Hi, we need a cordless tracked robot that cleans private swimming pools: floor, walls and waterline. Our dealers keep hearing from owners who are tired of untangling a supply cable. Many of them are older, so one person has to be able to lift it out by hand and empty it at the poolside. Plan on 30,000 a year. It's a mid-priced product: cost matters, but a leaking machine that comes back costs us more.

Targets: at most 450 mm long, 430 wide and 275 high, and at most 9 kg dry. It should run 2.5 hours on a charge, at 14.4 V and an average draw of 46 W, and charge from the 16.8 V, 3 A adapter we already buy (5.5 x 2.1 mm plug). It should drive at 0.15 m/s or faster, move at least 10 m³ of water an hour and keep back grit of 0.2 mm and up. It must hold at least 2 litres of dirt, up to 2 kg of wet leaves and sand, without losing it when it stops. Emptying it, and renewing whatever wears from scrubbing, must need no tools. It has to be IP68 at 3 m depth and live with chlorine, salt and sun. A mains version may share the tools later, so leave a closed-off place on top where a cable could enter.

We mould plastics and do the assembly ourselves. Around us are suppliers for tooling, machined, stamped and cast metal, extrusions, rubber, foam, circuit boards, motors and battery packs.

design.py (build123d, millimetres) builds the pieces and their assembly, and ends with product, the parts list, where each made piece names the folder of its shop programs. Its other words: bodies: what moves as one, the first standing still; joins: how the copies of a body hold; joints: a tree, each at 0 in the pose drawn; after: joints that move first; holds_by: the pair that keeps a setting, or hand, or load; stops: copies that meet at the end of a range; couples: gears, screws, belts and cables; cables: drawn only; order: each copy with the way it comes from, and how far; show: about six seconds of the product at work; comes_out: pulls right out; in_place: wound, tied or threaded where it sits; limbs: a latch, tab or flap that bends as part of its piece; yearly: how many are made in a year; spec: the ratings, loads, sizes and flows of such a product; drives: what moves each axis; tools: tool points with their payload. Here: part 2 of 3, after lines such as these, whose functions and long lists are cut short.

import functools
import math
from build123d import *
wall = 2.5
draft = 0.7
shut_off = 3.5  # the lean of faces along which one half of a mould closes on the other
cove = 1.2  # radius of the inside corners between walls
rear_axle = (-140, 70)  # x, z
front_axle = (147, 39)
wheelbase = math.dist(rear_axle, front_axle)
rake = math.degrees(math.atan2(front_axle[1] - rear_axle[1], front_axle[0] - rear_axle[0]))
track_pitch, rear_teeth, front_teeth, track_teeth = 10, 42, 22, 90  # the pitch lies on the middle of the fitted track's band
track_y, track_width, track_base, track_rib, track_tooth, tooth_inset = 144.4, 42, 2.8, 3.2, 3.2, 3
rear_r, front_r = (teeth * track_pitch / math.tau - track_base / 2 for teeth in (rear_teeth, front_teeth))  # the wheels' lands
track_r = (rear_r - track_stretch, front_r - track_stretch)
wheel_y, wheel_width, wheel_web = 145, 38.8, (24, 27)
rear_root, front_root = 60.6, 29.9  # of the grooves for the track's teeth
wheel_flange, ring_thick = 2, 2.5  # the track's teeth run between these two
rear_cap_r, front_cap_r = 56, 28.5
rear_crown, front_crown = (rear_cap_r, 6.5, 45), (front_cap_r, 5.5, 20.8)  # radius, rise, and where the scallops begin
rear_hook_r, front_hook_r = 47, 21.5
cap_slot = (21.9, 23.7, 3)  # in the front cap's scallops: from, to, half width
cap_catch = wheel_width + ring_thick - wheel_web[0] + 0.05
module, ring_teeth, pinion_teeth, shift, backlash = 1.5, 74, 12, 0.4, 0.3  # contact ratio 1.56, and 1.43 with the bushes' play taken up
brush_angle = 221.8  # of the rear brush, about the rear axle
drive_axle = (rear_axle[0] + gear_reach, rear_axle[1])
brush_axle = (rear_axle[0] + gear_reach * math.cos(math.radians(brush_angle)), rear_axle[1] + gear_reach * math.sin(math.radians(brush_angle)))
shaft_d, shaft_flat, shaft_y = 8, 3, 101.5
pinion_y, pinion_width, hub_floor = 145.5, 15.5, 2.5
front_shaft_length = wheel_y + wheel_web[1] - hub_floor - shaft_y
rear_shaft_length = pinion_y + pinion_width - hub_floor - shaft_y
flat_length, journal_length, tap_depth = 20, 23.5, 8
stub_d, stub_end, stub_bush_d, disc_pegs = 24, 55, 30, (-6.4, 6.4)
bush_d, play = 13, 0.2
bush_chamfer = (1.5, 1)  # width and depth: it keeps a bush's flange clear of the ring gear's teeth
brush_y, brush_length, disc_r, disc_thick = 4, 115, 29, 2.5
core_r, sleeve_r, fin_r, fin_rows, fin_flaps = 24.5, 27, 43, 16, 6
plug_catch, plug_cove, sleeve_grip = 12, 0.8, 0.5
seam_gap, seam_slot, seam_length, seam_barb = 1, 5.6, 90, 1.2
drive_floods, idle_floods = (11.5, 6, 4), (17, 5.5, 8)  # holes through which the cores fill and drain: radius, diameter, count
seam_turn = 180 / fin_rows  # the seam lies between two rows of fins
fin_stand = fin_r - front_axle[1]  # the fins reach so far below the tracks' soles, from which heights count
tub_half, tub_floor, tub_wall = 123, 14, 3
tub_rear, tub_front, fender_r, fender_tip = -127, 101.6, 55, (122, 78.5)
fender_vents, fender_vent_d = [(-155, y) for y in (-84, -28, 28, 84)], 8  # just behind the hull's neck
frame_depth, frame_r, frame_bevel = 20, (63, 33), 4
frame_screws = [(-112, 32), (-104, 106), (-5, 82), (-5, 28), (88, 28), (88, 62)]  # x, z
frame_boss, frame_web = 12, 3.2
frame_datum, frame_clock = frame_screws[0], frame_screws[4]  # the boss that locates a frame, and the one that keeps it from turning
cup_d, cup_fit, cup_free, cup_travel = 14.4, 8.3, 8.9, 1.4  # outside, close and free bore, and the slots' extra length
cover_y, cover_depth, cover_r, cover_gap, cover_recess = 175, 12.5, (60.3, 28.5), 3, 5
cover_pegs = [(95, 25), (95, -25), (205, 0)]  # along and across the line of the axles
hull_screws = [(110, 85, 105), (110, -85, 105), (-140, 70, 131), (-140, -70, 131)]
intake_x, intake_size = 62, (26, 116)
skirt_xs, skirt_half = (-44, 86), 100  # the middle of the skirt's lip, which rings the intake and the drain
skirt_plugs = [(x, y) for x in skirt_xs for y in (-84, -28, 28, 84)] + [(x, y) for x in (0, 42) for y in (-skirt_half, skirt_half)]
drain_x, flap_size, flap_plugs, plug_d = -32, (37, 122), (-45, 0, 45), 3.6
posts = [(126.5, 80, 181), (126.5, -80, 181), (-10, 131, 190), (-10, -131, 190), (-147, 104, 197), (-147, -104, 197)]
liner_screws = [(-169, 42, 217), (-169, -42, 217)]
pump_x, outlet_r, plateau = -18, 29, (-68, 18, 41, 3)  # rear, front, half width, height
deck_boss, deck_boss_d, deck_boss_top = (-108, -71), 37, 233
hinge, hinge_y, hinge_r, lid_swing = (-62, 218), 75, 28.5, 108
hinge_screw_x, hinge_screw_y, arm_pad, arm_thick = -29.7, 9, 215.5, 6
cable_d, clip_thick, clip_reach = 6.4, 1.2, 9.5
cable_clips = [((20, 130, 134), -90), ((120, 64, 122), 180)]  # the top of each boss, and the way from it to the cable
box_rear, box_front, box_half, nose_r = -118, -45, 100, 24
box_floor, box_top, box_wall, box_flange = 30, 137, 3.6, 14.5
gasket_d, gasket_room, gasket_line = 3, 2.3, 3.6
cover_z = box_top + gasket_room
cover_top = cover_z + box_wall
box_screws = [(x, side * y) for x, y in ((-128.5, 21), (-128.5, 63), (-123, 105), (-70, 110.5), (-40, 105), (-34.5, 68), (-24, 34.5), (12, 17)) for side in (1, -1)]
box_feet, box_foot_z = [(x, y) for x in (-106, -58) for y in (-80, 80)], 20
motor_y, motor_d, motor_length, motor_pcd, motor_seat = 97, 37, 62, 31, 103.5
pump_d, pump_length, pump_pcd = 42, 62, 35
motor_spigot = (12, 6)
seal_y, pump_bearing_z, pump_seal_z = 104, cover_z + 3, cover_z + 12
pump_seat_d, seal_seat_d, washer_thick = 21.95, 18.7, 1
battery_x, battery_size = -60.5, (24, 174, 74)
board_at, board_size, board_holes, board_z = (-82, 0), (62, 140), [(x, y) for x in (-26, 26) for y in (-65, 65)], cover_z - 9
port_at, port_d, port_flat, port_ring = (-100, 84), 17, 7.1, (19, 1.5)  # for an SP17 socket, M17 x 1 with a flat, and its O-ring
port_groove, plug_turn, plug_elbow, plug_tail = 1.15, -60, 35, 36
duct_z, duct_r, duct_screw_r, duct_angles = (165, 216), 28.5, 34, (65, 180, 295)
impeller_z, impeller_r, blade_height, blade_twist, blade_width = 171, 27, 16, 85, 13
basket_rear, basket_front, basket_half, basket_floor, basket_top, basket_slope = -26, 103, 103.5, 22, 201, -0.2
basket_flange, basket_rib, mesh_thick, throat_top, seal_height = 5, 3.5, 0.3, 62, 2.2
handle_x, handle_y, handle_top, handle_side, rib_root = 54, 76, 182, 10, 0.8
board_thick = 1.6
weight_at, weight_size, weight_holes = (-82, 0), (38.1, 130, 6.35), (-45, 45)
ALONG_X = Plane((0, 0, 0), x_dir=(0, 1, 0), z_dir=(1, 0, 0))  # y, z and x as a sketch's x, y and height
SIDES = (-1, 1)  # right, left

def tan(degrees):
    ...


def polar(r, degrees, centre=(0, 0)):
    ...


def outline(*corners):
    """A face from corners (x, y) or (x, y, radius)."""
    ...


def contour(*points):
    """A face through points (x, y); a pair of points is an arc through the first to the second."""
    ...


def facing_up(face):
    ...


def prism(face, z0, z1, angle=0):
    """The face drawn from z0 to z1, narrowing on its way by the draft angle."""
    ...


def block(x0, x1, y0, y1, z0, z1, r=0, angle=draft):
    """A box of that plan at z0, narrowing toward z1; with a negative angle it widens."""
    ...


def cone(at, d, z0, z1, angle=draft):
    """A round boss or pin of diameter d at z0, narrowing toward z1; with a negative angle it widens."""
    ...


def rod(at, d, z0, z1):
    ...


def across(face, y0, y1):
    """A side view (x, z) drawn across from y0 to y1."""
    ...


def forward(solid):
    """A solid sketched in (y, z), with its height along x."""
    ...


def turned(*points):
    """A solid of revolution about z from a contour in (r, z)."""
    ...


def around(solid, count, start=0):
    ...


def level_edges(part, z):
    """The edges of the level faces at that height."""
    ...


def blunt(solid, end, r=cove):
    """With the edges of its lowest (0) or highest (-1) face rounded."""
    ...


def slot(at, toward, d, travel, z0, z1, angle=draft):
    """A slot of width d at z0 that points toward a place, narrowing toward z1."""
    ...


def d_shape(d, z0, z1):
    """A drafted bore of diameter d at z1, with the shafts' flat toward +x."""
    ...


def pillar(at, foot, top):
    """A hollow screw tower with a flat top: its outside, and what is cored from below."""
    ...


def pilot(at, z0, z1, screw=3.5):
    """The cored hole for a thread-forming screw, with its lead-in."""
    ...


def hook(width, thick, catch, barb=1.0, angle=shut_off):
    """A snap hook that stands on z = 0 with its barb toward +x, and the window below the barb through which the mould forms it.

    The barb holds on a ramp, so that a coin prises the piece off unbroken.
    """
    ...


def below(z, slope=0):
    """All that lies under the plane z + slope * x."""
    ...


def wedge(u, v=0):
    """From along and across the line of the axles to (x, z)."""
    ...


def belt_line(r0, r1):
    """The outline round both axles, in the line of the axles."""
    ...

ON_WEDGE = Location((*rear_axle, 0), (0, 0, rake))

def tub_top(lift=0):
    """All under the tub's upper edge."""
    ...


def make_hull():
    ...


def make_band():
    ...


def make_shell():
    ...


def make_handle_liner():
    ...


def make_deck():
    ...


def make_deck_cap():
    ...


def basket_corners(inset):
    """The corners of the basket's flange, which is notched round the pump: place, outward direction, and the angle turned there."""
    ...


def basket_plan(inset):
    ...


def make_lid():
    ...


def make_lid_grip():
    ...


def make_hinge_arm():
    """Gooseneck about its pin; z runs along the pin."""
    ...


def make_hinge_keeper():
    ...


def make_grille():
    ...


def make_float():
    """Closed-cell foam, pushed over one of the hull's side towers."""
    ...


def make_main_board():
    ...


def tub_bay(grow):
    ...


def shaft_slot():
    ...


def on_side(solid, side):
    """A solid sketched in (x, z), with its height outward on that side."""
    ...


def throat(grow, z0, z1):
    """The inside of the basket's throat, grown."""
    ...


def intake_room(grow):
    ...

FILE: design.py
def make_tub():
    floor, top = tub_floor, tub_floor + tub_wall
    tip_x, tip_z = fender_tip
    with BuildPart() as tub:
        # Side view: rear fender, bay, front fender
        under = fender_r - 2.8
        front_nook, rear_nook = (tub_front + 0.65, tip_z + 1.1), polar(under, 76.8, rear_axle)
        side = contour(polar(fender_r, 170, rear_axle), (polar(fender_r, 125, rear_axle), polar(fender_r, 79, rear_axle)), fender_tip, (tip_x, tip_z - wall),
                       front_nook, (tub_front, floor + 3), (tub_front - 3, floor), (tub_rear + 3, floor), (tub_rear, floor + 3),
                       rear_nook, (polar(under, 125, rear_axle), polar(under, 169.5, rear_axle)))
        side = side.fillet_2d(1.5, [side.vertices().sort_by_distance(p)[0] for p in (front_nook, rear_nook)])
        add(across(side, -tub_half, tub_half))
        add([tub_bay(0), shaft_slot()], mode=Mode.SUBTRACT)
        # Intake throat: it enters the basket's, which sits on its shoulder all round
        add([throat(1.3, top - 1, basket_floor), throat(-0.4, basket_floor, 34)])
        # Ribs that carry the basket and stiffen the floor, and seats of the sealed box
        add([block(tub_rear + 2, tub_front - 2, y - 0.9, y + 0.9, top - 1, basket_floor) for y in (-70, 70)])
        seats = [pillar(p, top - 1, box_foot_z) for p in box_feet + [(weight_at[0], y) for y in weight_holes]]
        add([tower for tower, _ in seats])
        fillet(level_edges(tub, top), cove)
        add([intake_room(0), *(bore for _, bore in seats)], mode=Mode.SUBTRACT)
        # Drain slots and the holes for the rubber parts' plugs
        add([block(drain_x + 8, drain_x + 28, y - 4, y + 4, floor - 1, top + 1, 2, 0) for y in range(-48, 49, 12)], mode=Mode.SUBTRACT)
        add([rod(p, plug_d, floor - 1, top + 1) for p in [(drain_x, y) for y in flap_plugs] + skirt_plugs], mode=Mode.SUBTRACT)
        # Vents near the rear fender's crown let its air out, outside the pump's suction
        add([cone(p, fender_vent_d, rear_axle[1] + under - 6, rear_axle[1] + fender_r, 1) for p in fender_vents], mode=Mode.SUBTRACT)
        # Towers for the hull
        for p in hull_screws:
            tower, bore = pillar(p, p[2] - 28, p[2])
            add(tower.cut(tub_top(-1.2)))
            add(bore, mode=Mode.SUBTRACT)
        # Bosses that locate and hold the side frames
        for side in SIDES:
            add([on_side(cone(p, 8, tub_half - 1, tub_half + frame_boss), side) for p in frame_screws])
            add([on_side(pilot(p, tub_half + frame_boss, tub_half), side) for p in frame_screws], mode=Mode.SUBTRACT)
    return tub.part


def make_trim_weight():
    """Keeps the weight low in the water, under the sealed box."""
    w, length, thick = weight_size
    with BuildPart() as weight:
        with BuildSketch():
            Rectangle(w, length)
            with Locations(*((0, y) for y in weight_holes)):
                Circle(1.5, mode=Mode.SUBTRACT)
        extrude(amount=thick)
    return weight.part


def frame_cup(inset, z0):
    """A side frame's outside or, inset, its hollow."""
    r0, r1 = frame_r[0] - inset, frame_r[1] - inset
    rows = [(r0 - 0.6 - frame_bevel, r1 - 1.2, z0), (r0 - 0.6, r1 - 0.6, z0 + frame_bevel), (r0, r1, frame_depth + bool(inset))]
    return Solid.make_loft([belt_line(a, b).outer_wire().moved(Location((0, 0, z))) for a, b, z in rows], True).moved(ON_WEDGE)


def frame_hooks():
    """Place and size of the two hooks that hold a side cover."""
    catch = cover_y + 2.6 - tub_half - frame_web
    ends = ((rear_r + cover_gap + 2.6, 180), (wheelbase - front_r - cover_gap - 2.6, 0))
    return [(ON_WEDGE * Location((u, 0, frame_web), (0, 0, turn)), (12, 2.2, catch)) for u, turn in ends]


def side_frame():
    """The right side frame, sketched in (x, z), with its height outward."""
    with BuildPart() as frame:
        add(frame_cup(0, 0))
        add(blunt(frame_cup(wall, frame_web), 0, 2), mode=Mode.SUBTRACT)
        # Stub axle of the rear wheel, with ribs that key its bush and holes that key its disc
        add(cone(rear_axle, stub_d + 2 * frame_depth * tan(0.55), 0, stub_end, 0.55))
        fillet(frame.edges(Select.NEW).filter_by_position(Axis.Z, frame_web - 0.1, frame_web + 0.1), 1.5)
        x, z = rear_axle
        add([block(x - 24, drive_axle[0] - 7, z + v - 0.9, z + v + 0.9, 1, frame_depth) for v in (-3.2, 3.2)] + [block(x - 0.9, x + 0.9, z - 30, z + frame_r[0], 1, frame_depth) & frame_cup(1.2, 1.4)])
        add(cone(rear_axle, stub_d - 5.4, 0, stub_end - 3, 0.55), mode=Mode.SUBTRACT)
        add(cone(rear_axle, 8, stub_end - 2, stub_end - 14))
        add([pilot(rear_axle, stub_end, stub_end - 12), *(rod((x + u, z), 3.3, stub_end - 4, stub_end) for u in disc_pegs)], mode=Mode.SUBTRACT)
        # Notched seats of the bushes: both pinions are located from the stub axle by this one piece
        for p in (front_axle, brush_axle, drive_axle):
            add(cone(p, bush_d + 5.4, 1, frame_depth))
            add([cone(p, bush_d, frame_depth, -1, 0.55), block(p[0] + 5, p[0] + 10, p[1] - 1.4, p[1] + 1.4, frame_depth, frame_depth - 3)], mode=Mode.SUBTRACT)
        add([r.moved(Location((*front_axle, 0))) for r in around(block(8, 31, -0.9, 0.9, 1, frame_depth - 2), 4, 45)])
        # Cups over the tub's bosses. One is round and locates the frame; the others are slots that point at it, so that the two
        # mouldings may shrink differently, and only the far one is close across
        add([cone(p, cup_d, 1, frame_boss + wall) for p in frame_screws])
        fillet(frame.edges(Select.NEW), cove)
        add([cone(frame_datum, cup_fit, 0, frame_boss), rod(frame_datum, 3.9, 0, frame_depth)], mode=Mode.SUBTRACT)
        for p in frame_screws[1:]:
            add([slot(p, frame_datum, cup_fit if p == frame_clock else cup_free, cup_travel, 0, frame_boss), slot(p, frame_datum, 4.2, cup_travel, 0, frame_depth, 0)], mode=Mode.SUBTRACT)
        # Stand-offs and hooks for the side cover
        seat = cover_y + cover_depth - cover_recess - 2.4 - tub_half
        add([cone(wedge(u, v), 12.2, 1, seat, 0.55) for u, v in cover_pegs])
        fillet(frame.edges(Select.NEW), cove)
        add([blunt(cone(wedge(u, v), 8.2, seat, frame_web, 0.55), 0) for u, v in cover_pegs], mode=Mode.SUBTRACT)
        for place, size in frame_hooks():
            blade, window = hook(*size)
            add(window.moved(place), mode=Mode.SUBTRACT)
            add(blade.moved(place))
    return frame.part


def make_right_frame():
    with BuildPart() as frame:
        add(side_frame())
    return frame.part


def make_left_frame():
    with BuildPart() as frame:
        add(side_frame())
        mirror(about=Plane.XZ, mode=Mode.REPLACE)
    return frame.part


def cover_plan(inset):
    ends = [Face(Wire.make_circle(r + cover_gap + inset)).moved(Location((u, 0))) for u, r in ((0, rear_r), (wheelbase, front_r))]
    face = belt_line(cover_r[0] - inset, cover_r[1] - inset).cut(*ends).faces()[0]
    return facing_up(face.fillet_2d(max(2.5 - inset, 1.5), face.vertices()))


def cover_dish(grow):
    u0, u1 = 73 - grow, 247 + grow
    half = lambda u: cover_r[0] + (cover_r[1] - cover_r[0]) * u / wheelbase - 5 + grow
    plan = outline((u0, -half(u0), 12 + grow), (u1, -half(u1), 12 + grow), (u1, half(u1), 12 + grow), (u0, half(u0), 12 + grow))
    return prism(plan, cover_depth + 0.2 - 1.85 * grow, cover_depth - cover_recess - 2.2 * grow, 56)


def cover_windows():
    rear, front = rear_r + cover_gap, wheelbase - front_r - cover_gap
    return [block(rear - 80, rear + 2.6, -6.5, 6.5, 2.5, 6.5, angle=0), block(front - 2.6, front + 80, -6.5, 6.5, 2.5, 6.5, angle=0)]


def make_side_cover():
    with BuildPart() as cover:
        add(prism(cover_plan(0), 0, cover_depth, 1))
        fillet(cover.faces().sort_by(Axis.Z)[-1].edges(), 1)
        add(cover_dish(0), mode=Mode.SUBTRACT)
        fillet([e for f in cover.faces().filter_by(Plane.XY).sort_by(Axis.Z)[1:] for w in f.inner_wires() or [f.outer_wire()] for e in w.edges()], 6)
        add(blunt(prism(cover_plan(2.3), 0, cover_depth - 2.4, 1), -1, 1).cut(cover_dish(1.09)), mode=Mode.SUBTRACT)
        add(cover_windows(), mode=Mode.SUBTRACT)
        for p in cover_pegs:
            add(cone(p, 7.9, cover_depth - cover_recess - 2, 0.5, 1))
            add(cone(p, 5, 0, cover_depth - cover_recess - 2.4), mode=Mode.SUBTRACT)
    return cover.part


# ---- Wheels and tracks


def track_places(count):
    """Evenly along the track's middle line, from behind the rear wheel; y points outward, from the inner face."""
    mid, (rear, front) = track_base / 2, track_r
    a = math.acos((rear - front) / wheelbase)
    rear_arc, run = (math.pi - a) * (rear + mid), wheelbase * math.sin(a)
    half = rear_arc + run + a * (front + mid)
    for k in range(count):
        s = 2 * half * k / count
        way, s = (1, s) if s <= half else (-1, 2 * half - s)
        if s < rear_arc:
            turn, along = math.pi - s / (rear + mid), 0
        else:
            turn, along = min(a, (half - s) / (front + mid)), min((s - rear_arc) / run, 1)
        x, y = polar(rear + (front - rear) * along, math.degrees(turn), (wheelbase * along, 0))
        yield Location((x, way * y), way * math.degrees(turn) - 90)


def make_track():
    """TPU of 90 Shore A, stiff enough that the slack run stays taut up to a pull of 60 N."""
    top = track_base + track_rib
    rib = outline((-3.4, 1), (3.4, 1), (3.2, track_base), (2.4, top), (0.8, top), (0.4, top - 1.6), (-0.4, top - 1.6), (-0.8, top), (-2.4, top), (-3.2, track_base))
    tooth = outline((-2, 1), (-1.2, -track_tooth), (1.2, -track_tooth), (2, 1))
    with BuildPart() as track:
        with BuildSketch():
            add(belt_line(*(r + track_base for r in track_r)))
            add(belt_line(*track_r), mode=Mode.SUBTRACT)
        extrude(amount=track_width)
        add([prism(rib, 1, track_width - 1).moved(place) for place in track_places(track_teeth // 2)])
        add([prism(tooth, tooth_inset, track_width - tooth_inset).moved(place) for place in track_places(track_teeth)])
    return track.part


def sprocket_ring(r, root, count, start, shrink, z):
    """A wheel's outline: lands that carry the track and grooves for its teeth."""
    tip, root, step, points = r - shrink, root - shrink, 360 / count, []
    half = lambda width, radius: math.degrees((width / 2 + shrink) / radius)
    for k in range(count):
        a = start + k * step
        points += [polar(tip, a - half(6, tip)), polar(root, a - half(4.6, root)), polar(root, a + half(4.6, root)), polar(tip, a + half(6, tip))]
    return Wire.make_polygon([(*p, z) for p in points])


def flange_d(r):
    return 2 * r + 0.6


def sprocket(r, root, count, start):
    """With the inner flange, which stands as high as the lands and guides the track by its teeth."""
    toothed = Solid.make_loft([sprocket_ring(r, root, count, start, (z - wheel_width / 2) * tan(0.55), z) for z in (wheel_flange, wheel_width)], True)
    return toothed.fuse(cone((0, 0), flange_d(r), 0, wheel_flange))


def gear_ring(teeth, root, tip, thin, z):
    """An involute outline with a tooth on +x, each flank thinned by thin."""
    pitch = module * teeth / 2
    base, involute = pitch * math.cos(math.radians(20)), lambda a: math.tan(a) - a
    thick = module * (math.pi / 2 + 2 * shift * tan(20)) - 2 * thin
    half = lambda r: math.degrees(thick / 2 / pitch + involute(math.radians(20)) - involute(math.acos(min(base / r, 1))))
    start, edges = max(base, root), []
    flank = [start, (start + tip) / 2, tip]
    at = lambda r, a: (*polar(r, a), z)
    for k in range(teeth):
        a, b = 360 * k / teeth, 360 * (k + 1) / teeth
        edges += [Edge.make_three_point_arc(*(at(r, a - half(r)) for r in flank)), Edge.make_line(at(tip, a - half(tip)), at(tip, a + half(tip))),
                  Edge.make_three_point_arc(*(at(r, a + half(r)) for r in flank[::-1]))]
        gap = [at(start, a + half(start)), *([at(root, a + half(start)), at(root, b - half(start))] if root < base else []), at(start, b - half(start))]
        edges += [Edge.make_line(p, q) for p, q in zip(gap, gap[1:])]
    return Wire(edges)


def gear(teeth, root, tip, thin, width):
    """Teeth that taper along their width by the mould's draft."""
    less = width * tan(0.55)
    return Solid.make_loft([gear_ring(teeth, root, tip, thin, 0), gear_ring(teeth, root - less, tip - less, thin + less, width)], True)


def gear_radius(teeth, modules):
    """So many modules above the shifted pitch line."""
    return module * (teeth / 2 + shift + modules)


def make_rear_wheel():
    low, high = wheel_web
    with BuildPart() as wheel:
        add(sprocket(rear_r, rear_root, rear_teeth, 0))
        # Ring gear
        add([gear(ring_teeth, gear_radius(ring_teeth, -1), gear_radius(ring_teeth, 1.25), -backlash / 4 - 0.05, low), cone((0, 0), 116.4, high, wheel_width + 1, -draft)], mode=Mode.SUBTRACT)
        # Hub and four ribbed spokes
        hub_end = tub_half + stub_end - wheel_y - 0.4
        add([cone((0, 0), stub_bush_d + 6.2, low + 1, 1), cone((0, 0), stub_bush_d + 6, low + 1, hub_end)])
        add(around(block(17, 58.8, -0.9, 0.9, high - 1, hub_end), 4, 45))
        add(cone((0, 0), stub_bush_d + play, 0.6, wheel_width, 0.55), mode=Mode.SUBTRACT)
        add(around(prism(outline((24, -7, 4), (rear_hook_r + 0.2, -20, 4), (rear_hook_r + 0.2, 20, 4), (24, 7, 4)), low - 1, high + 1), 4), mode=Mode.SUBTRACT)
    return wheel.part


def make_front_wheel():
    low, high = wheel_web
    with BuildPart() as wheel:
        add(sprocket(front_r, front_root, front_teeth, 180 / front_teeth))
        add([cone((0, 0), 55, low, -1, -draft), cone((0, 0), 54.8, high, wheel_width + 1, -draft)], mode=Mode.SUBTRACT)
        # Hub with a flat, ribs, and windows for the cap's hooks
        add([cone((0, 0), 14, low + 1, 0), *around(block(5.5, 28.4, -0.9, 0.9, low + 1, 4), 4, 45)])
        add([d_shape(shaft_d + 0.04, -1, high - hub_floor), rod((0, 0), 3.4, 0, high + 1)], mode=Mode.SUBTRACT)
        add(around(block(15, front_hook_r + 0.2, -5, 5, low - 1, high + 1, 1, 0), 4), mode=Mode.SUBTRACT)
    return wheel.part


def wheel_ring(outer, cap_r, bore):
    """The outer flange, as high as the wheel's lands; the hub cap holds it down."""
    spigot = 0.994 * bore
    with BuildPart() as flange:
        add(turned((cap_r - 3.1, -3), (spigot - 0.1, -3), (spigot, 0), (outer - 0.2, 0), (outer - 0.25, ring_thick - 0.8), (outer - 1.4, ring_thick), (cap_r - 3, ring_thick)))
    return flange.part


def make_rear_ring():
    return wheel_ring(rear_r, rear_cap_r, 58.3)


def make_front_ring():
    return wheel_ring(front_r, front_cap_r, 27.5)


def cap_hooks(r, width):
    return [(Location((0, 0, 0), (0, 0, 90 * k)) * Location((r, 0, 0), (180, 0, 0)), (width, 1.8, cap_catch, 1, 0.55)) for k in range(4)]


def ball_arc(p, q):
    """The arc from p to q, in (r, z), whose centre lies on the axis."""
    centre = (p[0] ** 2 + p[1] ** 2 - q[0] ** 2 - q[1] ** 2) / 2 / (p[1] - q[1])
    r = (p[0] + q[0]) / 2
    return (r, centre + math.copysign(math.sqrt(math.dist(p, (0, centre)) ** 2 - r * r), p[1] - centre)), q


def cap_crown(r, rise, reach, inset):
    """A hub cap's dome with its dished middle and four scallops."""
    low = -1 if inset else 0
    rim, ridge = (r - inset - 0.05, 2.4 - 0.85 * inset), (0.55 * r, rise - inset)
    crown = turned((0, low), (r - inset, low), rim, ball_arc(rim, ridge), ball_arc(ridge, (0, rise - 1.5 - inset)))
    scallop = cone((reach + 0.95 * r, 0), 1.9 * r + 2 * inset, 1.6 - inset, rise + 1, -40)
    return crown.cut(*around(scallop, 4))


def hub_cap(r, rise, reach, hooks, slots=()):
    with BuildPart() as cap:
        add(cap_crown(r, rise, reach, 0))
        add([cap_crown(r, rise, reach, 2.2), *slots], mode=Mode.SUBTRACT)
        add([hook(*size)[0].moved(place) for place, size in hooks])
    return cap.part


def make_rear_cap():
    return hub_cap(*rear_crown, cap_hooks(rear_hook_r, 8))


def front_cap_slots():
    r0, r1, half = cap_slot
    return around(block(r0, r1, -half, half, 0, 5, 0.4, -1), 4)


def make_front_cap():
    return hub_cap(*front_crown, cap_hooks(front_hook_r, 6), front_cap_slots())


def make_wheel_bush():
    """Tight on the stub's taper, so that the wheel has one running clearance only."""
    length = stub_end - frame_depth
    with BuildPart() as bush:
        add([rod((0, 0), 38, 0, 2.6), cone((0, 0), stub_bush_d, 2.6, length, 0.55)])
        add(around(block(13, 18, -2.2, 2.2, 0.5, -3, angle=1), 2))
        add(cone((0, 0), stub_d - 0.04, 0, length, 0.55), mode=Mode.SUBTRACT)
    return bush.part


def make_wheel_disc():
    with BuildPart() as disc:
        with BuildSketch():
            Circle(18)
            Circle(1.95, mode=Mode.SUBTRACT)
        extrude(amount=3)
        chamfer(disc.faces().sort_by(Axis.Z)[-1].outer_wire().edges(), 0.8)
        add([cone((u, 0), 3, 0, -2.5, 1) for u in disc_pegs])
    return disc.part


def make_pinion():
    with BuildPart() as pinion:
        add(gear(pinion_teeth, gear_radius(pinion_teeth, -1.25), gear_radius(pinion_teeth, 1), backlash / 4 - 0.05, pinion_width))
        add([d_shape(shaft_d + 0.04, -1, pinion_width - hub_floor), rod((0, 0), 3.4, 0, pinion_width + 1)], mode=Mode.SUBTRACT)
    return pinion.part


# ---- Brushes


def make_brush_sleeve():
    """TPU of 70 Shore A: the fins of all four halves fold under about 5 N, and leave the rest of the down force to the tracks.

    It is open along one seam, wraps round its core and hooks into the core's slot, so that it is changed without tools.
    """
    length = brush_length - 2 * disc_thick - 0.4
    flap = (length - (fin_flaps - 1)) / fin_flaps
    fin = outline((sleeve_r - 0.5, -0.6), (fin_r, -0.45), (fin_r, 0.45), (sleeve_r - 0.5, 0.6))
    edge, side, catch = seam_gap / 2, seam_slot / 2, core_r - 2.9
    hem = [(core_r + 1, edge), (core_r + 1, side), (catch, side), (catch, side + seam_barb), (catch - 0.6, side + seam_barb), (catch - 2.4, edge + 1.2), (catch - 2.4, edge)]
    with BuildPart() as sleeve:
        with BuildSketch():
            Circle(sleeve_r)
            Circle(core_r - sleeve_grip, mode=Mode.SUBTRACT)
            with Locations((sleeve_r, 0)):
                Rectangle(10, seam_gap, mode=Mode.SUBTRACT)
        extrude(amount=length)
        add([prism(outline(*((x, s * y) for x, y in hem)), (length - seam_length) / 2, (length + seam_length) / 2) for s in SIDES])
        add([f for k in range(fin_flaps) for f in around(prism(fin, k * (flap + 1), k * (flap + 1) + flap), fin_rows, seam_turn)])
    return sleeve.part


def core_bore(s):
    half = brush_length / 2 - disc_thick
    return cone((0, 0), 2 * core_r - 4.2, s * half, 0, 0.55).fuse(cone((0, 0), 2 * core_r - 3, s * half, s * (half - 1), 45))


def core_notches(s):
    half = brush_length / 2 - disc_thick
    return block(-30, 30, -2.6, 2.6, s * half, s * (half - 3), angle=0)


def core_slot():
    return block(core_r - 4, core_r + 2, -seam_slot / 2, seam_slot / 2, -seam_length / 2 - 0.3, seam_length / 2 + 0.3, angle=0)


def make_brush_core():
    half = brush_length / 2 - disc_thick
    with BuildPart() as core:
        Cylinder(core_r, 2 * half)
        add(core_slot(), mode=Mode.SUBTRACT)
        for s in SIDES:
            add([core_bore(s), core_notches(s), block(-4.4, 4.4, -30, 30, s * (half - plug_catch + 0.05), s * (half - plug_catch - 4), angle=0)], mode=Mode.SUBTRACT)
    return core.part


def plug_hooks():
    return [(Location((0, 0, 0), (0, 0, a)) * Location((21.8, 0, disc_thick)), (8, 1.8, plug_catch, 1.2)) for a in (90, 270)]


def brush_plug(driven):
    """An end disc of a brush half; z points into the core."""
    with BuildPart() as plug:
        add(rod((0, 0), 2 * disc_r, 0, disc_thick))
        add([cone((0, 0), 2 * core_r - 4.4, disc_thick, 9).cut(cone((0, 0), 2 * core_r - 8.4, disc_thick, 10, -draft)), cone((0, 0), 13.4, 1, flat_length) if driven else cone((0, 0), 11.4, 1, 19)])
        add(around(block(5, 21, -0.8, 0.8, 1, 9), 4, 45))
        fillet([e for e in level_edges(plug, disc_thick) if math.hypot((e @ 0).X, (e @ 0).Y) < disc_r - 1], plug_cove)
        add(around(block(-6, 6, 15, 30, disc_thick, 11, angle=-1), 2), mode=Mode.SUBTRACT)
        add(around(block(21, core_r - 0.2, -2.5, 2.5, 1, disc_thick + 2.8, angle=0), 2))
        if driven:
            add(cone((0, 0), 13, 0.5, -2.5))
            fillet(plug.edges(Select.NEW), plug_cove)
            add([d_shape(shaft_d + 0.04, -3, flat_length - hub_floor).rotate(Axis.Z, seam_turn), rod((0, 0), 3.4, 0, 30)], mode=Mode.SUBTRACT)
        else:
            add(cone((0, 0), 6.25, 16.3, -1, -0.55), mode=Mode.SUBTRACT)
        r, d, count = drive_floods if driven else idle_floods
        add(around(cone((r, 0), d, disc_thick, 0, 1), count, 45 + 180 / count), mode=Mode.SUBTRACT)
        for place, size in plug_hooks():
            blade, window = hook(*size)
            add(window.moved(place), mode=Mode.SUBTRACT)
            add(blade.moved(place))
    return plug.part


def make_drive_plug():
    return brush_plug(True)


def make_idle_plug():
    return brush_plug(False)


def bush_body(bore, bore_draft):
    r, top = bush_d / 2 + 0.03, frame_depth + 1.7
    foot, low = r - (frame_depth + 0.4) * tan(0.55), bore / 2 - (top + 0.6) * tan(bore_draft)
    mouth = shaft_d / 2 + 0.5
    key = block(r - 1, 8.6, -1.2, 1.2, frame_depth + 0.5, frame_depth - 2.7, angle=1)
    body = turned((mouth, -1.2), (foot - 0.5, -1.2), (foot, -0.4), (r, frame_depth), (9, frame_depth), (9, top - bush_chamfer[1]), (9 - bush_chamfer[0], top), (mouth, top), (bore / 2, top - mouth + bore / 2), (low, mouth - low - 1.2))
    return body.fuse(key)


def make_brush_bush():
    with BuildPart() as bush:
        add(bush_body(shaft_d + play, 0))
    return bush.part


def brush_shaft(length):
    """Stainless stub with a flat and an M3 thread at each end."""
    with BuildPart() as shaft:
        Cylinder(shaft_d / 2, length, align=(Align.CENTER, Align.CENTER, Align.MIN))
        chamfer(shaft.edges().filter_by(GeomType.CIRCLE), 0.5)
        add([block(shaft_flat, 6, -5, 5, z0, z1, angle=0) for z0, z1 in ((-1, flat_length), (flat_length + journal_length, length + 1))], mode=Mode.SUBTRACT)
        hole = [(0, 0), (1.9, 0), (1.5, 0.4), (1.5, tap_depth), (1.25, tap_depth), (1.25, tap_depth + 2), (0, tap_depth + 2.75)]
        add([turned(*hole), turned(*((r, length - z) for r, z in hole))], mode=Mode.SUBTRACT)
    return shaft.part


def make_front_shaft():
    return brush_shaft(front_shaft_length)


def make_rear_shaft():
    return brush_shaft(rear_shaft_length)


# ---- Rubber flaps and skirts


def pull_plug(at, grip):
    """A stud that is pulled through a wall of that thickness, from z = 0 upward."""
    r = plug_d / 2
    return turned((0, -0.5), (r, -0.5), (r, grip), (r + 0.7, grip), (r + 0.7, grip + 0.4), (0.9, grip + 3), (0, grip + 3)).moved(Location((*at, 0)))


def make_flap():
    """Non-return flap, fast along its plugs at x = 0."""
    w, length = flap_size
    with BuildPart() as flap:
        add(block(-4, w - 4, -length / 2, length / 2, -1.5, 0, 3, 0))
        add([pull_plug((0, y), tub_wall) for y in flap_plugs])
    return flap.part


def make_skirt():
    """A closed ring, whose slit lip bends over what lies on the pool's floor."""
    (x0, x1), half = skirt_xs, skirt_half

    def loop(grow, z0, z1, angle=0):
        return block(x0 - grow, x1 + grow, -half - grow, half + grow, z0, z1, 8 + grow, angle)

    with BuildPart() as skirt:
        add(loop(5, 0, -1.8).cut(loop(-5, 1, -3)))
        add(loop(1, -1, -10, 2.5).cut(loop(-1, 0, -11, -2.5)))
        add([block(x - 3, x + 3, y - 0.6, y + 0.6, -12, -3, angle=0) for x in skirt_xs for y in range(-80, 81, 20)], mode=Mode.SUBTRACT)
        add([block(x - 0.6, x + 0.6, s * half - 3, s * half + 3, -12, -3, angle=0) for x in range(-29, 72, 20) for s in SIDES], mode=Mode.SUBTRACT)
        add([pull_plug(p, tub_wall) for p in skirt_plugs])
    return skirt.part


# ---- Sealed box and pump


def box_plan(out):
    """The box's inside at its rim, grown by out."""
    rear, front, half, nose, r = box_rear - out, box_front + out, box_half + out, nose_r + out, 8 + out
    return outline((rear, -half, r), (front, -half, r), (front, -nose, 16 - out), (pump_x + nose, -nose, nose),
                   (pump_x + nose, nose, nose), (front, nose, 16 - out), (front, half, r), (rear, half, r))


def box_strip(inner, outer, z0, z1):
    return prism(box_plan(outer), z0, z1).cut(prism(box_plan(inner), min(z0, z1) - 1, max(z0, z1) + 1))


def motor_holes(pcd, centre=(0, 0)):
    return [polar(pcd / 2, a, centre) for a in (45, 135, 225, 315)]

def make_motor_box():
    floor = box_floor + box_wall
    with BuildPart() as box:
        add([prism(box_plan(box_wall), box_top, box_floor, draft), prism(box_plan(box_flange), box_top, box_top - box_wall, 1)])
        fillet(box.faces().filter_by(Plane.XY).sort_by(Axis.Z)[1].inner_wires().edges(), box_wall / 2)
        fillet(level_edges(box, box_floor), 1.5 * box_wall)
        add(blunt(prism(box_plan(0), box_top, floor, draft), 0, box_wall / 2), mode=Mode.SUBTRACT)
        # Groove for the gasket, and the cover's screw bosses
        add([box_strip(0, gasket_line - 2, box_top, cover_z), box_strip(gasket_line + 2, gasket_line + 3.4, box_top, cover_z)])
        add([cone(p, 7.6, box_top - 1, box_top - 12).fuse(rod(p, 7.6, box_top - 1, cover_z)) for p in box_screws])
        add([pilot(p, cover_z, cover_z - 12) for p in box_screws], mode=Mode.SUBTRACT)
        # Feet
        add([cone(p, 8, box_floor + 1, box_foot_z) for p in box_feet])
        add([pilot(p, box_foot_z, box_floor + 1.2) for p in box_feet], mode=Mode.SUBTRACT)
        # Battery cradle
        w, length, _ = battery_size
        rear = battery_x - w / 2 - 0.2
        add([block(rear - 1.8, rear + 0.15, y - 8, y + 8, floor - 1, 50, angle=0.55) for y in (-60, 0, 60)])
        add([block(battery_x - 8, battery_x + 8, s * (length / 2 + 0.05), s * (length / 2 + 2), floor - 1, 50, angle=0.55) for s in SIDES])
        add([block(battery_x + w / 2 + 0.05, box_front, y - 1, y + 1, floor - 1, 50, angle=0.55) for y in (-60, 60)])
        # Each end: bosses for the gearmotor's screws, the bore that centres its spigot, and in line with that the seal's seat
        for side in SIDES:
            holes = motor_holes(motor_pcd, drive_axle)
            outside = [cone(drive_axle, 23, box_half + 1, seal_y + 7.5), *(rod(p, 9, box_half + 1, motor_seat) for p in holes)]
            add([on_side(s, side) for s in outside])
            bores = [rod(drive_axle, motor_spigot[0] + 0.1, 90, 120), rod(drive_axle, seal_seat_d, seal_y, 120), cone(drive_axle, seal_seat_d + 2.1, seal_y + 8, seal_y + 6.9, 45)]
            add([on_side(s, side) for s in bores + [rod(p, 3.2, 90, 110) for p in holes]], mode=Mode.SUBTRACT)
    return box.part


def make_motor_shim():
    """Takes up the draft of the box's wall, so that the gearmotor stands square; its tab points up, along +x."""
    middle = box_half - (box_top - drive_axle[1]) * tan(draft) - motor_y
    with BuildPart() as shim:
        with BuildSketch():
            Circle(motor_d / 2)
            with Locations((motor_d / 2, 0)):
                RectangleRounded(9, 8, 2)
            Circle(motor_spigot[0] / 2 + 0.1, mode=Mode.SUBTRACT)
            with Locations(*motor_holes(motor_pcd)):
                Circle(1.6, mode=Mode.SUBTRACT)
        extrude(amount=4)
        add(below(middle, tan(draft)), mode=Mode.INTERSECT)
    return shim.part


def port_barrel(grow, z0):
    return rod((0, 0), port_d + 2 * grow, z0, 0).cut(block(port_flat + grow, 12, -12, 12, z0 - 1, 1, angle=0))


def make_box_cover():
    at = (pump_x, 0)
    with BuildPart() as cover:
        add(prism(box_plan(box_flange), cover_z, cover_top, 1))
        add(box_strip(-2, -0.3, cover_z, cover_z - 2.5))
        # Ribs against the water's pressure
        add([block(box_rear - 4, box_front + 4, y - 1, y + 1, cover_top - 1, cover_top + 8) for y in (-62, -37, -12, 12, 37, 62)])
        add(block(-83, -81, -box_half, box_half, cover_top - 1, cover_top + 8))
        # Pump bearing from inside, where the motor's spigot shuts it in; seal from outside
        add([cone(at, 27.2, cover_top - 1, pump_seal_z - 0.5), cone(at, 24.6, pump_seal_z - 1, pump_seal_z + 7.5)])
        shoulder, mouth = pump_bearing_z + 7, pump_seal_z + 7.5
        seats = turned((0, cover_z), (11.5, cover_z), (pump_seat_d / 2, cover_z + 0.5), (pump_seat_d / 2, shoulder), (7.5, shoulder), (7.5, pump_seal_z),
                       (seal_seat_d / 2 - 0.035, pump_seal_z), (seal_seat_d / 2 + 0.035, mouth - 0.6), (10, mouth), (0, mouth))
        add(seats.moved(Location(at)), mode=Mode.SUBTRACT)
        add([rod(p, 3.2, cover_z - 3, cover_top + 1) for p in motor_holes(pump_pcd, at)], mode=Mode.SUBTRACT)
        add([rod(p, 3.9, cover_z - 1, cover_top + 1) for p in box_screws], mode=Mode.SUBTRACT)
        # The panel socket's hole, and the groove in which its O-ring is squeezed by 23%
        groove = rod((0, 0), port_ring[0] + 2.8 * port_ring[1], -port_groove, 1).cut(rod((0, 0), port_ring[0], -2, 2))
        add([s.moved(Location((*port_at, cover_top), plug_turn)) for s in (port_barrel(0.1, -box_wall - 1), groove)], mode=Mode.SUBTRACT)
        for a in duct_angles:
            add(cone(polar(duct_screw_r, a, at), 7.8, cover_top - 1, duct_z[0]))
            add(pilot(polar(duct_screw_r, a, at), duct_z[0], cover_top + 1), mode=Mode.SUBTRACT)
        # Bosses for the board, and forks that hold the battery down and upright
        for hx, hy in board_holes:
            p = (board_at[0] + hx, board_at[1] + hy)
            add(cone(p, 6.6, cover_z + 1, board_z))
            add(pilot(p, board_z, cover_z, 2.9), mode=Mode.SUBTRACT)
        foot = box_floor + box_wall + battery_size[2] + 2.8
        for y in (-78, 78):
            fork, half = block(battery_x - 19, battery_x + 14.9, y - 1.3, y + 1.3, cover_z + 1, foot - 11, angle=0.55), battery_size[0] / 2 + 0.2
            add(fork.cut(block(battery_x - half, battery_x + half, y - 3, y + 3, foot, foot - 12, angle=-0.55)))
            add(block(battery_x - 1.1, battery_x + 1.1, y - 5, y + 5, cover_z + 1, foot, angle=0.55))
    return cover.part


def make_box_gasket():
    path = box_plan(gasket_line).outer_wire()
    with BuildPart() as gasket:
        with BuildSketch(Plane(path @ 0, z_dir=path % 0)) as cord:
            Circle(gasket_d / 2)
        sweep(cord.sketch, path)
    return gasket.part


def make_duct():
    length = duct_z[1] - duct_z[0]
    top = duct_r - length * tan(0.55)
    with BuildPart() as duct:
        add(turned((duct_r + 1.5, 0), (duct_r + 3.4, 0), (duct_r + 3.4, wall), (duct_r + 2, wall), (top + 2, length), (top - 0.6, length), (top - 0.6, length - 2), (top, length - 5), (duct_r, 2.5)))
        for a in duct_angles:
            ear = prism(outline((duct_r + 2, -4.5), (duct_screw_r + 4, -4.5, 4), (duct_screw_r + 4, 4.5, 4), (duct_r + 2, 4.5)), 0, wall)
            add(ear.cut(rod((duct_screw_r, 0), 3.9, -1, 4)).rotate(Axis.Z, a))
    return duct.part


def twisted(r0, r1, a0, a1):
    """A sector that rises like a blade."""
    face = contour(polar(r0, a0), polar(r1, a0), (polar(r1, (a0 + a1) / 2), polar(r1, a1)), polar(r0, a1), (polar(r0, (a0 + a1) / 2), polar(r0, a0)))
    return Solid.extrude_linear_with_rotation(face, (0, 0, 0), (0, 0, blade_height), blade_twist)


def sector(r, a0, a1, angle=0):
    return prism(contour((0, 0), polar(r, a0), (polar(r, (a0 + a1) / 2), polar(r, a1))), -1, blade_height + 1, angle)


def under_blades(r):
    """The room below the blades, out to r."""
    lobe = twisted(4, r + 1, 0, 120) & sector(r, -blade_width, blade_twist + blade_width + 4, shut_off)
    return rod((0, 0), 2 * r + 2, -r, 1).fuse(*around(lobe.moved(Location((0, 0, 1))), 3, 10))


def make_impeller():
    """Right-handed, pitch 68: clockwise from above at 2800 rpm it takes 0.11 N m and throws about 12 m3 an hour upward, with 8 N of thrust."""
    top = blade_height + 2
    with BuildPart() as impeller:
        # The hub is drafted upward above the blades and downward below them
        add([cone((0, 0), 14, 0, top, 0.55).cut(under_blades(9)), cone((0, 0), 14, top, 0, 0.55) & under_blades(9)])
        blade = twisted(6, impeller_r, -blade_width / 2, blade_width / 2) & sector(impeller_r + 1, 0, blade_twist)
        add(around(blade.moved(Location((0, 0, 1))), 3, 10))
        add([d_shape(shaft_d + 0.04, -1, blade_height + 2 - hub_floor), rod((0, 0), 3.4, 0, 30)], mode=Mode.SUBTRACT)
    return impeller.part


# ---- Filter basket


def basket_body(inset, floor=basket_floor):
    low, high = ([Vector(p.X, p.Y, z) for p, _, _ in basket_corners(inset + (210 - z) * tan(0.6))] for z in (floor, 210))
    panels = [(low[k - 1], low[k], high[k], high[k - 1]) for k in range(len(low))]
    body = Solid(Shell([Face(Wire.make_polygon(corners)) for corners in (low[::-1], high, *panels)]))
    # Its bends are rounded, with R2 on the inner side of each
    for r, way in ((basket_flange + 2 - inset, 1), (inset - basket_flange + 4.2, -1)):
        feet = [p for p, (_, _, turn) in zip(low, basket_corners(inset)) if way * turn > 0]
        body = body.fillet(r, [e for e in body.edges() - level_edges(body, floor) if any((v.center() - p).length < 0.01 for v in e.vertices() for p in feet)])
    return body


@functools.cache
def make_filter_mesh():
    """Polyester cloth, 180 micron, over which the basket's frame is moulded."""
    with BuildPart() as mesh:
        add(basket_body(basket_flange - mesh_thick, basket_floor + 4) & below(basket_top, basket_slope))
        add(basket_body(basket_flange), mode=Mode.SUBTRACT)
    return mesh.part


def basket_windows():
    """A window in each flat panel, between the upright ribs at its corners; its edges open toward the slide that clamps the cloth there."""
    corners = [p for p, _, _ in basket_corners(basket_flange)]
    for a, b in zip(corners, corners[1:] + corners[:1]):
        half, run = (b - a).length / 2 - basket_rib, b - a
        if half > 3 * basket_rib:
            heading = math.degrees(math.atan2(run.Y, run.X))
            front = abs(heading - 90) < 20
            slant = math.remainder(heading - (90 if front else 270 if run.Y < -1 else 180 if run.X < 0 else 0), 360)  # to its slide
            first, last = (3 * tan(max(s * slant, 0) + 2) for s in (1, -1))
            window = prism(outline((-half - first, -3), (half + last, -3), (half - last, 3), (first - half, 3)), basket_floor - 211, 0)
            top = below(basket_top - 12 + basket_slope * max(a.X, b.X)) if front else below(basket_top - 12, basket_slope)
            yield window.rotate(Axis.X, 0.6).moved(Location(((a + b) / 2).add((0, 0, 210)), heading)) & top


def make_basket():
    (w, length), skin_at = intake_size, basket_flange - 2.2
    with BuildPart() as basket:
        add(basket_body(skin_at))
        add(list(basket_windows()), mode=Mode.SUBTRACT)
        add(prism(basket_plan(0), 170, 210).cut(below(basket_top - 2.2, basket_slope)))
        fillet([e for e in basket.edges(Select.NEW) if abs((e @ 0.5).Z - basket_slope * (e @ 0.5).X - basket_top + 2.2) < 0.01], cove)
        add(below(basket_top, basket_slope), mode=Mode.INTERSECT)
        add(basket_body(basket_flange, basket_floor + 2.2), mode=Mode.SUBTRACT)
        # Floor with its upstand inside the mesh
        add(basket_body(basket_flange - mesh_thick) & below(basket_floor + 12))
        add(blunt(prism(basket_plan(basket_flange + 3.6), basket_floor + 13, basket_floor + 2.2, 1), 0), mode=Mode.SUBTRACT)
        add(make_filter_mesh(), mode=Mode.SUBTRACT)
        # Throat over the tub's intake, with the seat of the flap
        add(throat(2.2, basket_floor, throat_top))
        fillet(basket.edges(Select.NEW).filter_by_position(Axis.Z, basket_floor + 1, throat_top), cove)
        add([blunt(throat(0, basket_floor - 1, throat_top - tub_wall), -1), block(intake_x - w / 2 + 2, intake_x + w / 2 - 1, -length / 2, length / 2, 50, 70, 3, 0)], mode=Mode.SUBTRACT)
        add([rod((intake_x - w / 2 - 3.4, y), plug_d, 50, 70) for y in flap_plugs], mode=Mode.SUBTRACT)
        # Ribs between which the handle's feet stand, and the holes for their screws
        flank = [(2, 1), (2, 2.2), (0.9, 2.2, rib_root), (0.8, 11)]
        section = outline(*flank, *((-x, *rest) for x, *rest in flank[::-1]))
        for side in SIDES:
            rib = across(section, *sorted((side * (length / 2 + 3.5), side * 100)))
            add([rib.moved(Location((handle_x + s * (handle_side / 2 + 1.1), 0, basket_floor))) & basket_body(basket_flange + 0.5) for s in SIDES])
            add(rod((handle_x, side * handle_y), 3.9, basket_floor - 1, basket_floor + 3), mode=Mode.SUBTRACT)
    return basket.part


def handle_pilots():
    return [pilot((s * handle_y, 0), 0, 12).rotate(Axis.X, -90) for s in SIDES]


def make_basket_handle():
    """A stirrup of I section that stands on the basket's floor; sketched in (y, z), with its height along x."""
    top, half = handle_top - basket_floor - 2.2, handle_side / 2

    def arch(grow, z0, z1, angle):
        return block(-handle_y - grow, handle_y + grow, -30, top - half + grow, z0, z1, 15 + grow, angle)

    grooves = [arch(half - 2.3, s * (half + 1), s * 1.2, 1) - arch(2.3 - half, s * (half + 2), 0, -1) - block(-100, 100, -40, 14, s * (half + 2), 0, angle=-1)
               for s in SIDES]
    with BuildPart() as handle:
        add([arch(half, 0, s * half, 1) for s in SIDES])
        add([arch(-half, 0, s * (half + 1), -1) for s in SIDES], mode=Mode.SUBTRACT)
        add([*grooves, block(-100, 100, -40, 0, -10, 10, angle=0), *handle_pilots()], mode=Mode.SUBTRACT)
        # The soles' edges clear the roots of the basket's ribs
        chamfer([e for e in handle.edges().filter_by_position(Axis.Y, -0.01, 0.01) if abs((e @ 0.5).Z) > half - 0.01], rib_root)
    return handle.part


def make_basket_seal():
    with BuildPart() as seal:
        add(prism(basket_plan(0.3), 170, 215) & below(basket_top + 3.2, basket_slope))
        add([prism(basket_plan(4.6), 160, 220), below(basket_top, basket_slope)], mode=Mode.SUBTRACT)
    return seal.part


# ---- Bought parts


def pan_screw(d, length, head_d, head_h, point):
    with BuildPart() as screw:
        add(turned((0, -length), (d / 2 - point[0], -length), (d / 2, point[1] - length), (d / 2, 0), (head_d / 2, 0), (head_d / 2, head_h / 2),
                   ((0.45 * head_d, 0.8 * head_h), (0.32 * head_d, head_h)), (0, head_h)))
        add(around(block(-0.45 * d, 0.45 * d, -0.4, 0.4, head_h / 2, head_h + 1, angle=0), 4)[:2], mode=Mode.SUBTRACT)
    return screw.part


def tube(bore, outside, length):
    with BuildPart() as part:
        with BuildSketch():
            Circle(outside / 2)
            Circle(bore / 2, mode=Mode.SUBTRACT)
        extrude(amount=length)
    return part.part


def make_pin(d, length):
    with BuildPart() as pin:
        Cylinder(d / 2, length, align=(Align.CENTER, Align.CENTER, Align.MIN))
        chamfer(pin.edges().filter_by(GeomType.CIRCLE), d / 10)
    return pin.part


def make_nut(d, across_flats, thick):
    with BuildPart() as nut:
        with BuildSketch():
            RegularPolygon(across_flats / 2, 6, major_radius=False)
            Circle(d / 2, mode=Mode.SUBTRACT)
        extrude(amount=thick)
    return nut.part


def make_shaft_seal():
    """Its closed back at z = 0 lies on the seat's shoulder; spring and main lip face +z, the water, which presses the lip on."""
    with BuildPart() as seal:
        add(turned((4, 0), (9.5, 0), (9.5, 7), (8, 7), (8, 2), (5.5, 2), (5.5, 6.5), (4, 6.5), (4, 5.5), (4.6, 3), (4, 0.8)))
    return seal.part


def motor_case(d, length, gearbox, pcd, spigot):
    """Face at z = 0, shaft toward +z."""
    with BuildPart() as case:
        add([rod((0, 0), d, -gearbox, 0), rod((0, 0), d - 1, -length, -gearbox), rod((0, 0), spigot[0], 0, spigot[1])])
        chamfer(case.faces().sort_by(Axis.Z)[0].edges(), 1)
        add([rod((0, 0), shaft_d + 0.06, -16, spigot[1]), *(rod(p, 3, -7, 0) for p in motor_holes(pcd))], mode=Mode.SUBTRACT)
    return case.part


def motor_shaft(length, flat):
    with BuildPart() as shaft:
        add(rod((0, 0), shaft_d, -15.9, length))
        chamfer(shaft.faces().sort_by(Axis.Z)[-1].edges(), 0.5)
        add([block(shaft_flat, 6, -5, 5, length - flat, length + 1, angle=0), rod((0, 0), 3, length - tap_depth, length)], mode=Mode.SUBTRACT)
    return shaft.part


def make_battery():
    w, length, h = battery_size
    with BuildPart() as pack:
        Box(w, length, h, align=(Align.CENTER, Align.CENTER, Align.MIN))
        fillet(pack.edges().filter_by(Axis.Z), 6)
    return pack.part


def make_battery_pad():
    with BuildPart() as pad:
        Box(20, 14, 4, align=(Align.CENTER, Align.CENTER, Align.MIN))
    return pad.part


def make_o_ring(bore, cord):
    with BuildPart() as o_ring:
        Torus((bore + cord) / 2, cord / 2)
    return o_ring.part


def make_box_socket():
    """Its flange bears on z = 0, and the plug's thread stands above it."""
    with BuildPart() as socket:
        add([port_barrel(0, -11), rod((0, 0), 13, -15, -11), rod((0, 0), 25, 0, 2.5), rod((0, 0), 20, 2.5, 12.5)])
        add(rod((0, 0), 14.2, 3, 12.5), mode=Mode.SUBTRACT)
    return socket.part


def make_panel_plug():
    """As it sits on the socket; the cable leaves toward +x."""
    with BuildPart() as plug:
        add([rod((0, 0), 24.6, 3.5, 20), rod((0, 0), 20, 20, plug_elbow + 10)])
        fillet(plug.faces().sort_by(Axis.Z)[-1].edges(), 4)
        add([forward(rod((0, plug_elbow), d, x0, x1)) for d, x0, x1 in ((16, 0, 20), (19, 20, plug_tail))])
        add([rod((0, 0), 20, 3, 12.5).cut(rod((0, 0), 14, 3, 12.5)), forward(rod((0, plug_elbow), cable_d, 12, plug_tail))], mode=Mode.SUBTRACT)
    return plug.part


def make_cable_clip():
    """Its screw stands on the origin, and its loop lies toward +x."""
    r = cable_d / 2 + clip_thick
    with BuildPart() as clip:
        add([block(-4.5, clip_reach, -5, 5, 0, 2 * clip_thick, angle=0), on_side(rod((clip_reach, r), 2 * r, -5, 5), -1)])
        add([on_side(rod((clip_reach, r), cable_d, -6, 6), -1), rod((0, 0), 3.9, -1, 4)], mode=Mode.SUBTRACT)
    return clip.part


def make_socket():
    with BuildPart() as socket:
        add(turned((0, -13), (3.25, -13), (3.25, -8), (4, -8), (4, 0), (5, 0), (5, 2), (2.8, 2), (2.8, -7), (1, -7), (1, 0.5), (0, 0.5)))
    return socket.part


# ---- Places


def axle(at, side, y, angle=0):
    """On a cross axis, y from the middle on that side, z outward, turned by angle from forward to up."""
    return Location((at[0], side * y, at[1]), (-90 * side, 0, 0)) * Rotation(0, 0, -side * angle)


def from_above(at, z):
    return Location((*at[:2], z))


def from_below(at, z):
    return Location((*at[:2], z), (180, 0, 0))


def on_panel(at, x):
    return ALONG_X.location * Location((*at, x))


def on_brush(at, side, y, angle):
    return axle(at, side, y, angle) * Rotation(0, 0, seam_turn)


def meshing(toward):
    """The angle at which a pinion in that direction has a tooth in a gap of the ring gear."""
    return toward + (rear_angle - toward) * ring_teeth / pinion_teeth


FLIP = Rotation(180, 0, 0)
stance = Location((0, 0, fin_stand))  # drawn on the tips of its straight fins; in use they fold and it runs on its tracks
rear_angle, front_angle = rake + 360 / rear_teeth, rake + 180 / front_teeth
drive_angle = meshing(0)
rear_brush_angle = min((meshing(brush_angle) + k * 360 / pinion_teeth for k in range(3)), key=lambda a: abs(math.remainder(a, 360 / fin_rows)))
brushes = [(at, side, angle) for at, angle in ((front_axle, front_angle), (brush_axle, rear_brush_angle)) for side in SIDES]
pinions = [(at, side, angle) for at, angle in ((drive_axle, drive_angle), (brush_axle, rear_brush_angle)) for side in SIDES]
ring_y, brush_end, pump_at = wheel_y + wheel_width, brush_y + brush_length, (pump_x, 0)
drive_shaft_length, pump_shaft_length = shaft_y + rear_shaft_length - motor_y, impeller_z + blade_height + 2 - hub_floor - cover_z
motor_screws = [(p, side) for side in SIDES for p in motor_holes(motor_pcd, drive_axle)]
hinge_screws = [(hinge_screw_x, a * hinge_y + b * hinge_screw_y) for a in SIDES for b in SIDES]
flap_x = intake_x - intake_size[0] / 2 - 3.4
port = from_above(port_at, cover_top) * Rotation(0, 0, plug_turn)
battery_top = box_floor + box_wall + battery_size[2]

if __name__ == "__main__":
    screw, long_screw = pan_screw(3.5, 13, 6.6, 2.9, (1.4, 2.8)), pan_screw(3.5, 16, 6.6, 2.9, (1.4, 2.8))
    small_screw, hinge_screw = pan_screw(2.9, 9.5, 5.5, 2.4, (1.15, 2.3)), pan_screw(2.9, 13, 5.5, 2.4, (1.15, 2.3))
    m3x8, m3x12, washer = pan_screw(3, 8, 5.6, 2.4, (0.35, 0.35)), pan_screw(3, 12, 5.6, 2.4, (0.35, 0.35)), tube(3.6, 7.5, washer_thick)
    track, side_cover, rear_wheel, front_wheel = make_track(), make_side_cover(), make_rear_wheel(), make_front_wheel()
    rear_ring, front_ring, rear_cap, front_cap = make_rear_ring(), make_front_ring(), make_rear_cap(), make_front_cap()
    wheel_bush, wheel_disc, pinion, brush_bush = make_wheel_bush(), make_wheel_disc(), make_pinion(), make_brush_bush()
    sleeve, core, drive_plug, idle_plug = make_brush_sleeve(), make_brush_core(), make_drive_plug(), make_idle_plug()
    front_shaft, rear_shaft, centre_pin, hinge_pin = make_front_shaft(), make_rear_shaft(), make_pin(6, 40), make_pin(4, 20)
    arm, keeper, float_block, skirt, flap, pad = make_hinge_arm(), make_hinge_keeper(), make_float(), make_skirt(), make_flap(), make_battery_pad()
    drive_motor, drive_shaft, seal = motor_case(motor_d, motor_length, 26, motor_pcd, motor_spigot), motor_shaft(drive_shaft_length, 13.5), make_shaft_seal()
    shim, clip = make_motor_shim(), make_cable_clip()
    assembly = Compound(children=[
        stance * make_tub(),  # Tub-1
        stance * axle((0, 0), -1, tub_half) * make_right_frame(),  # Right frame-1
        stance * axle((0, 0), 1, tub_half) * make_left_frame(),  # Left frame-1
        *[stance * axle(p, s, tub_half + frame_boss + wall) * screw for s in SIDES for p in frame_screws],  # Frame screw
        *[stance * axle(rear_axle, s, cover_y, rake) * side_cover for s in SIDES],  # Side cover
        *[stance * axle(rear_axle, s, track_y, rake) * track for s in SIDES],  # Track
        *[stance * axle(rear_axle, s, wheel_y, rear_angle) * rear_wheel for s in SIDES],  # Rear wheel
        *[stance * axle(rear_axle, s, ring_y, rear_angle) * rear_ring for s in SIDES],  # Rear ring
        *[stance * axle(rear_axle, s, ring_y + ring_thick, rear_angle) * rear_cap for s in SIDES],  # Rear cap
        *[stance * axle(rear_axle, s, tub_half + frame_depth) * wheel_bush for s in SIDES],  # Wheel bush
        *[stance * axle(rear_axle, s, tub_half + stub_end) * wheel_disc for s in SIDES],  # Wheel disc
        *[stance * axle(rear_axle, s, tub_half + stub_end + 3) * screw for s in SIDES],  # Wheel screw
        *[stance * axle(front_axle, s, wheel_y, front_angle) * front_wheel for s in SIDES],  # Front wheel
        *[stance * axle(front_axle, s, ring_y, front_angle) * front_ring for s in SIDES],  # Front ring
        *[stance * axle(front_axle, s, ring_y + ring_thick, front_angle) * front_cap for s in SIDES],  # Front cap
        *[stance * axle(front_axle, s, wheel_y + wheel_web[1]) * m3x8 for s in SIDES],  # Hub screw
        *[stance * axle(at, s, pinion_y, a) * pinion for at, s, a in pinions],  # Pinion
        *[stance * axle(at, s, pinion_y + pinion_width) * m3x8 for at, s, a in pinions],  # Pinion screw
        *[stance * axle(at, s, tub_half) * brush_bush for at, s, a in brushes + pinions[:2]],  # Brush bush
        *[stance * on_brush(at, s, brush_y + disc_thick + 0.2, a) * sleeve for at, s, a in brushes],  # Brush sleeve
        *[stance * on_brush(at, s, brush_y + brush_length / 2, a) * core for at, s, a in brushes],  # Brush core
        *[stance * on_brush(at, s, brush_end, a) * FLIP * drive_plug for at, s, a in brushes],  # Drive plug
        *[stance * on_brush(at, s, brush_y, a) * idle_plug for at, s, a in brushes],  # Idle plug
        *[stance * axle(at, s, brush_end - flat_length) * FLIP * m3x8 for at, s, a in brushes],  # Plug screw
        *[stance * axle(at, s, shaft_y, a) * front_shaft for at, s, a in brushes[:2]],  # Front shaft
        *[stance * axle(at, s, shaft_y, a) * rear_shaft for at, s, a in brushes[2:]],  # Rear shaft
        *[stance * axle(at, -1, -20) * centre_pin for at in (front_axle, brush_axle)],  # Centre pin
        stance * Location((0, 0, tub_floor)) * skirt,  # Skirt-1
        stance * Location((drain_x, 0, tub_floor)) * flap,  # Flap-1
        stance * from_below((flap_x, 0), throat_top) * flap,  # Flap-2
        stance * from_above(weight_at, box_foot_z) * make_trim_weight(),  # Trim weight-1
        *[stance * from_below((weight_at[0], y), box_foot_z - wall) * m3x8 for y in weight_holes],  # Weight screw
        stance * make_basket(),  # Basket-1
        stance * make_filter_mesh(),  # Filter mesh-1
        stance * make_basket_seal(),  # Basket seal-1
        stance * on_panel((0, basket_floor + 2.2), handle_x) * make_basket_handle(),  # Basket handle-1
        *[stance * from_below((handle_x, s * handle_y), basket_floor) * screw for s in SIDES],  # Handle screw
        stance * make_motor_box(),  # Motor box-1
        *[stance * from_below(p, box_foot_z - wall) * screw for p in box_feet],  # Foot screw
        stance * Location((0, 0, box_top + gasket_room / 2)) * make_box_gasket(),  # Box gasket-1
        stance * make_box_cover(),  # Box cover-1
        *[stance * from_above(p, cover_top) * screw for p in box_screws],  # Box screw
        *[stance * axle(drive_axle, s, motor_y) * drive_motor for s in SIDES],  # Drive motor
        *[stance * axle(drive_axle, s, motor_y, drive_angle) * drive_shaft for s in SIDES],  # Drive shaft
        *[stance * axle(drive_axle, s, motor_y, 90) * shim for s in SIDES],  # Motor shim
        *[stance * axle(drive_axle, s, seal_y) * seal for s in SIDES],  # Shaft seal
        stance * from_above(pump_at, pump_seal_z) * seal,  # Shaft seal-3
        *[stance * axle(p, s, motor_seat) * washer for p, s in motor_screws],  # Sealing washer
        *[stance * from_above(p, cover_top) * washer for p in motor_holes(pump_pcd, pump_at)],  # Sealing washer
        *[stance * axle(p, s, motor_seat + washer_thick) * m3x12 for p, s in motor_screws],  # Motor screw
        *[stance * from_above(p, cover_top + washer_thick) * m3x8 for p in motor_holes(pump_pcd, pump_at)],  # Pump screw
        stance * from_above(pump_at, cover_z) * motor_case(pump_d, pump_length, 8, pump_pcd, (21.8, 2.5)),  # Pump motor-1
        stance * from_above(pump_at, cover_z) * motor_shaft(pump_shaft_length, 15.5),  # Pump shaft-1
        stance * from_above(pump_at, pump_bearing_z) * tube(12.6, 22, 7),  # Pump bearing outer ring-1
        stance * from_above(pump_at, pump_bearing_z) * tube(8, 12.5, 7),  # Pump bearing inner ring-1
        stance * from_above(pump_at, impeller_z) * make_impeller(),  # Impeller-1
        stance * from_above(pump_at, impeller_z + blade_height + 2) * m3x8,  # Impeller screw-1
        stance * from_above(pump_at, duct_z[0]) * make_duct(),  # Duct-1
        *[stance * from_above(polar(duct_screw_r, a, pump_at), duct_z[0] + wall) * screw for a in duct_angles],  # Duct screw
        stance * from_above((battery_x, 0), box_floor + box_wall) * make_battery(),  # Battery-1
        *[stance * from_above((battery_x, s * 78), battery_top) * pad for s in SIDES],  # Battery pad
        stance * from_below(board_at, board_z) * make_main_board(),  # Main board-1
        *[stance * from_below((board_at[0] + x, board_at[1] + y), board_z - board_thick) * small_screw for x, y in board_holes],  # Board screw
        stance * port * make_box_socket(),  # Box socket-1
        stance * from_above(port_at, cover_top - port_groove / 2) * make_o_ring(*port_ring),  # Box socket ring-1
        stance * from_below(port_at, cover_z) * make_nut(port_d, 22, 4),  # Box socket nut-1
        stance * port * make_panel_plug(),  # Panel plug-1
        *[stance * Location(p, turn) * clip for p, turn in cable_clips],  # Cable clip
        *[stance * from_above(p, p[2] + 2 * clip_thick) * screw for p, _ in cable_clips],  # Clip screw
        stance * make_hull(),  # Hull-1
        *[stance * from_below(p, p[2] - wall) * screw for p in hull_screws],  # Hull screw
        stance * make_band(),  # Band-1
        stance * make_shell(),  # Shell-1
        *[stance * from_below(p, p[2] - wall) * long_screw for p in posts],  # Shell screw
        stance * make_handle_liner(),  # Handle liner-1
        *[stance * from_below(p, p[2] - wall) * screw for p in liner_screws],  # Liner screw
        stance * make_deck(),  # Deck-1
        stance * from_above(deck_boss, deck_boss_top) * make_deck_cap(),  # Deck cap-1
        stance * make_grille(),  # Grille-1
        stance * make_lid(),  # Lid-1
        stance * make_lid_grip(),  # Lid grip-1
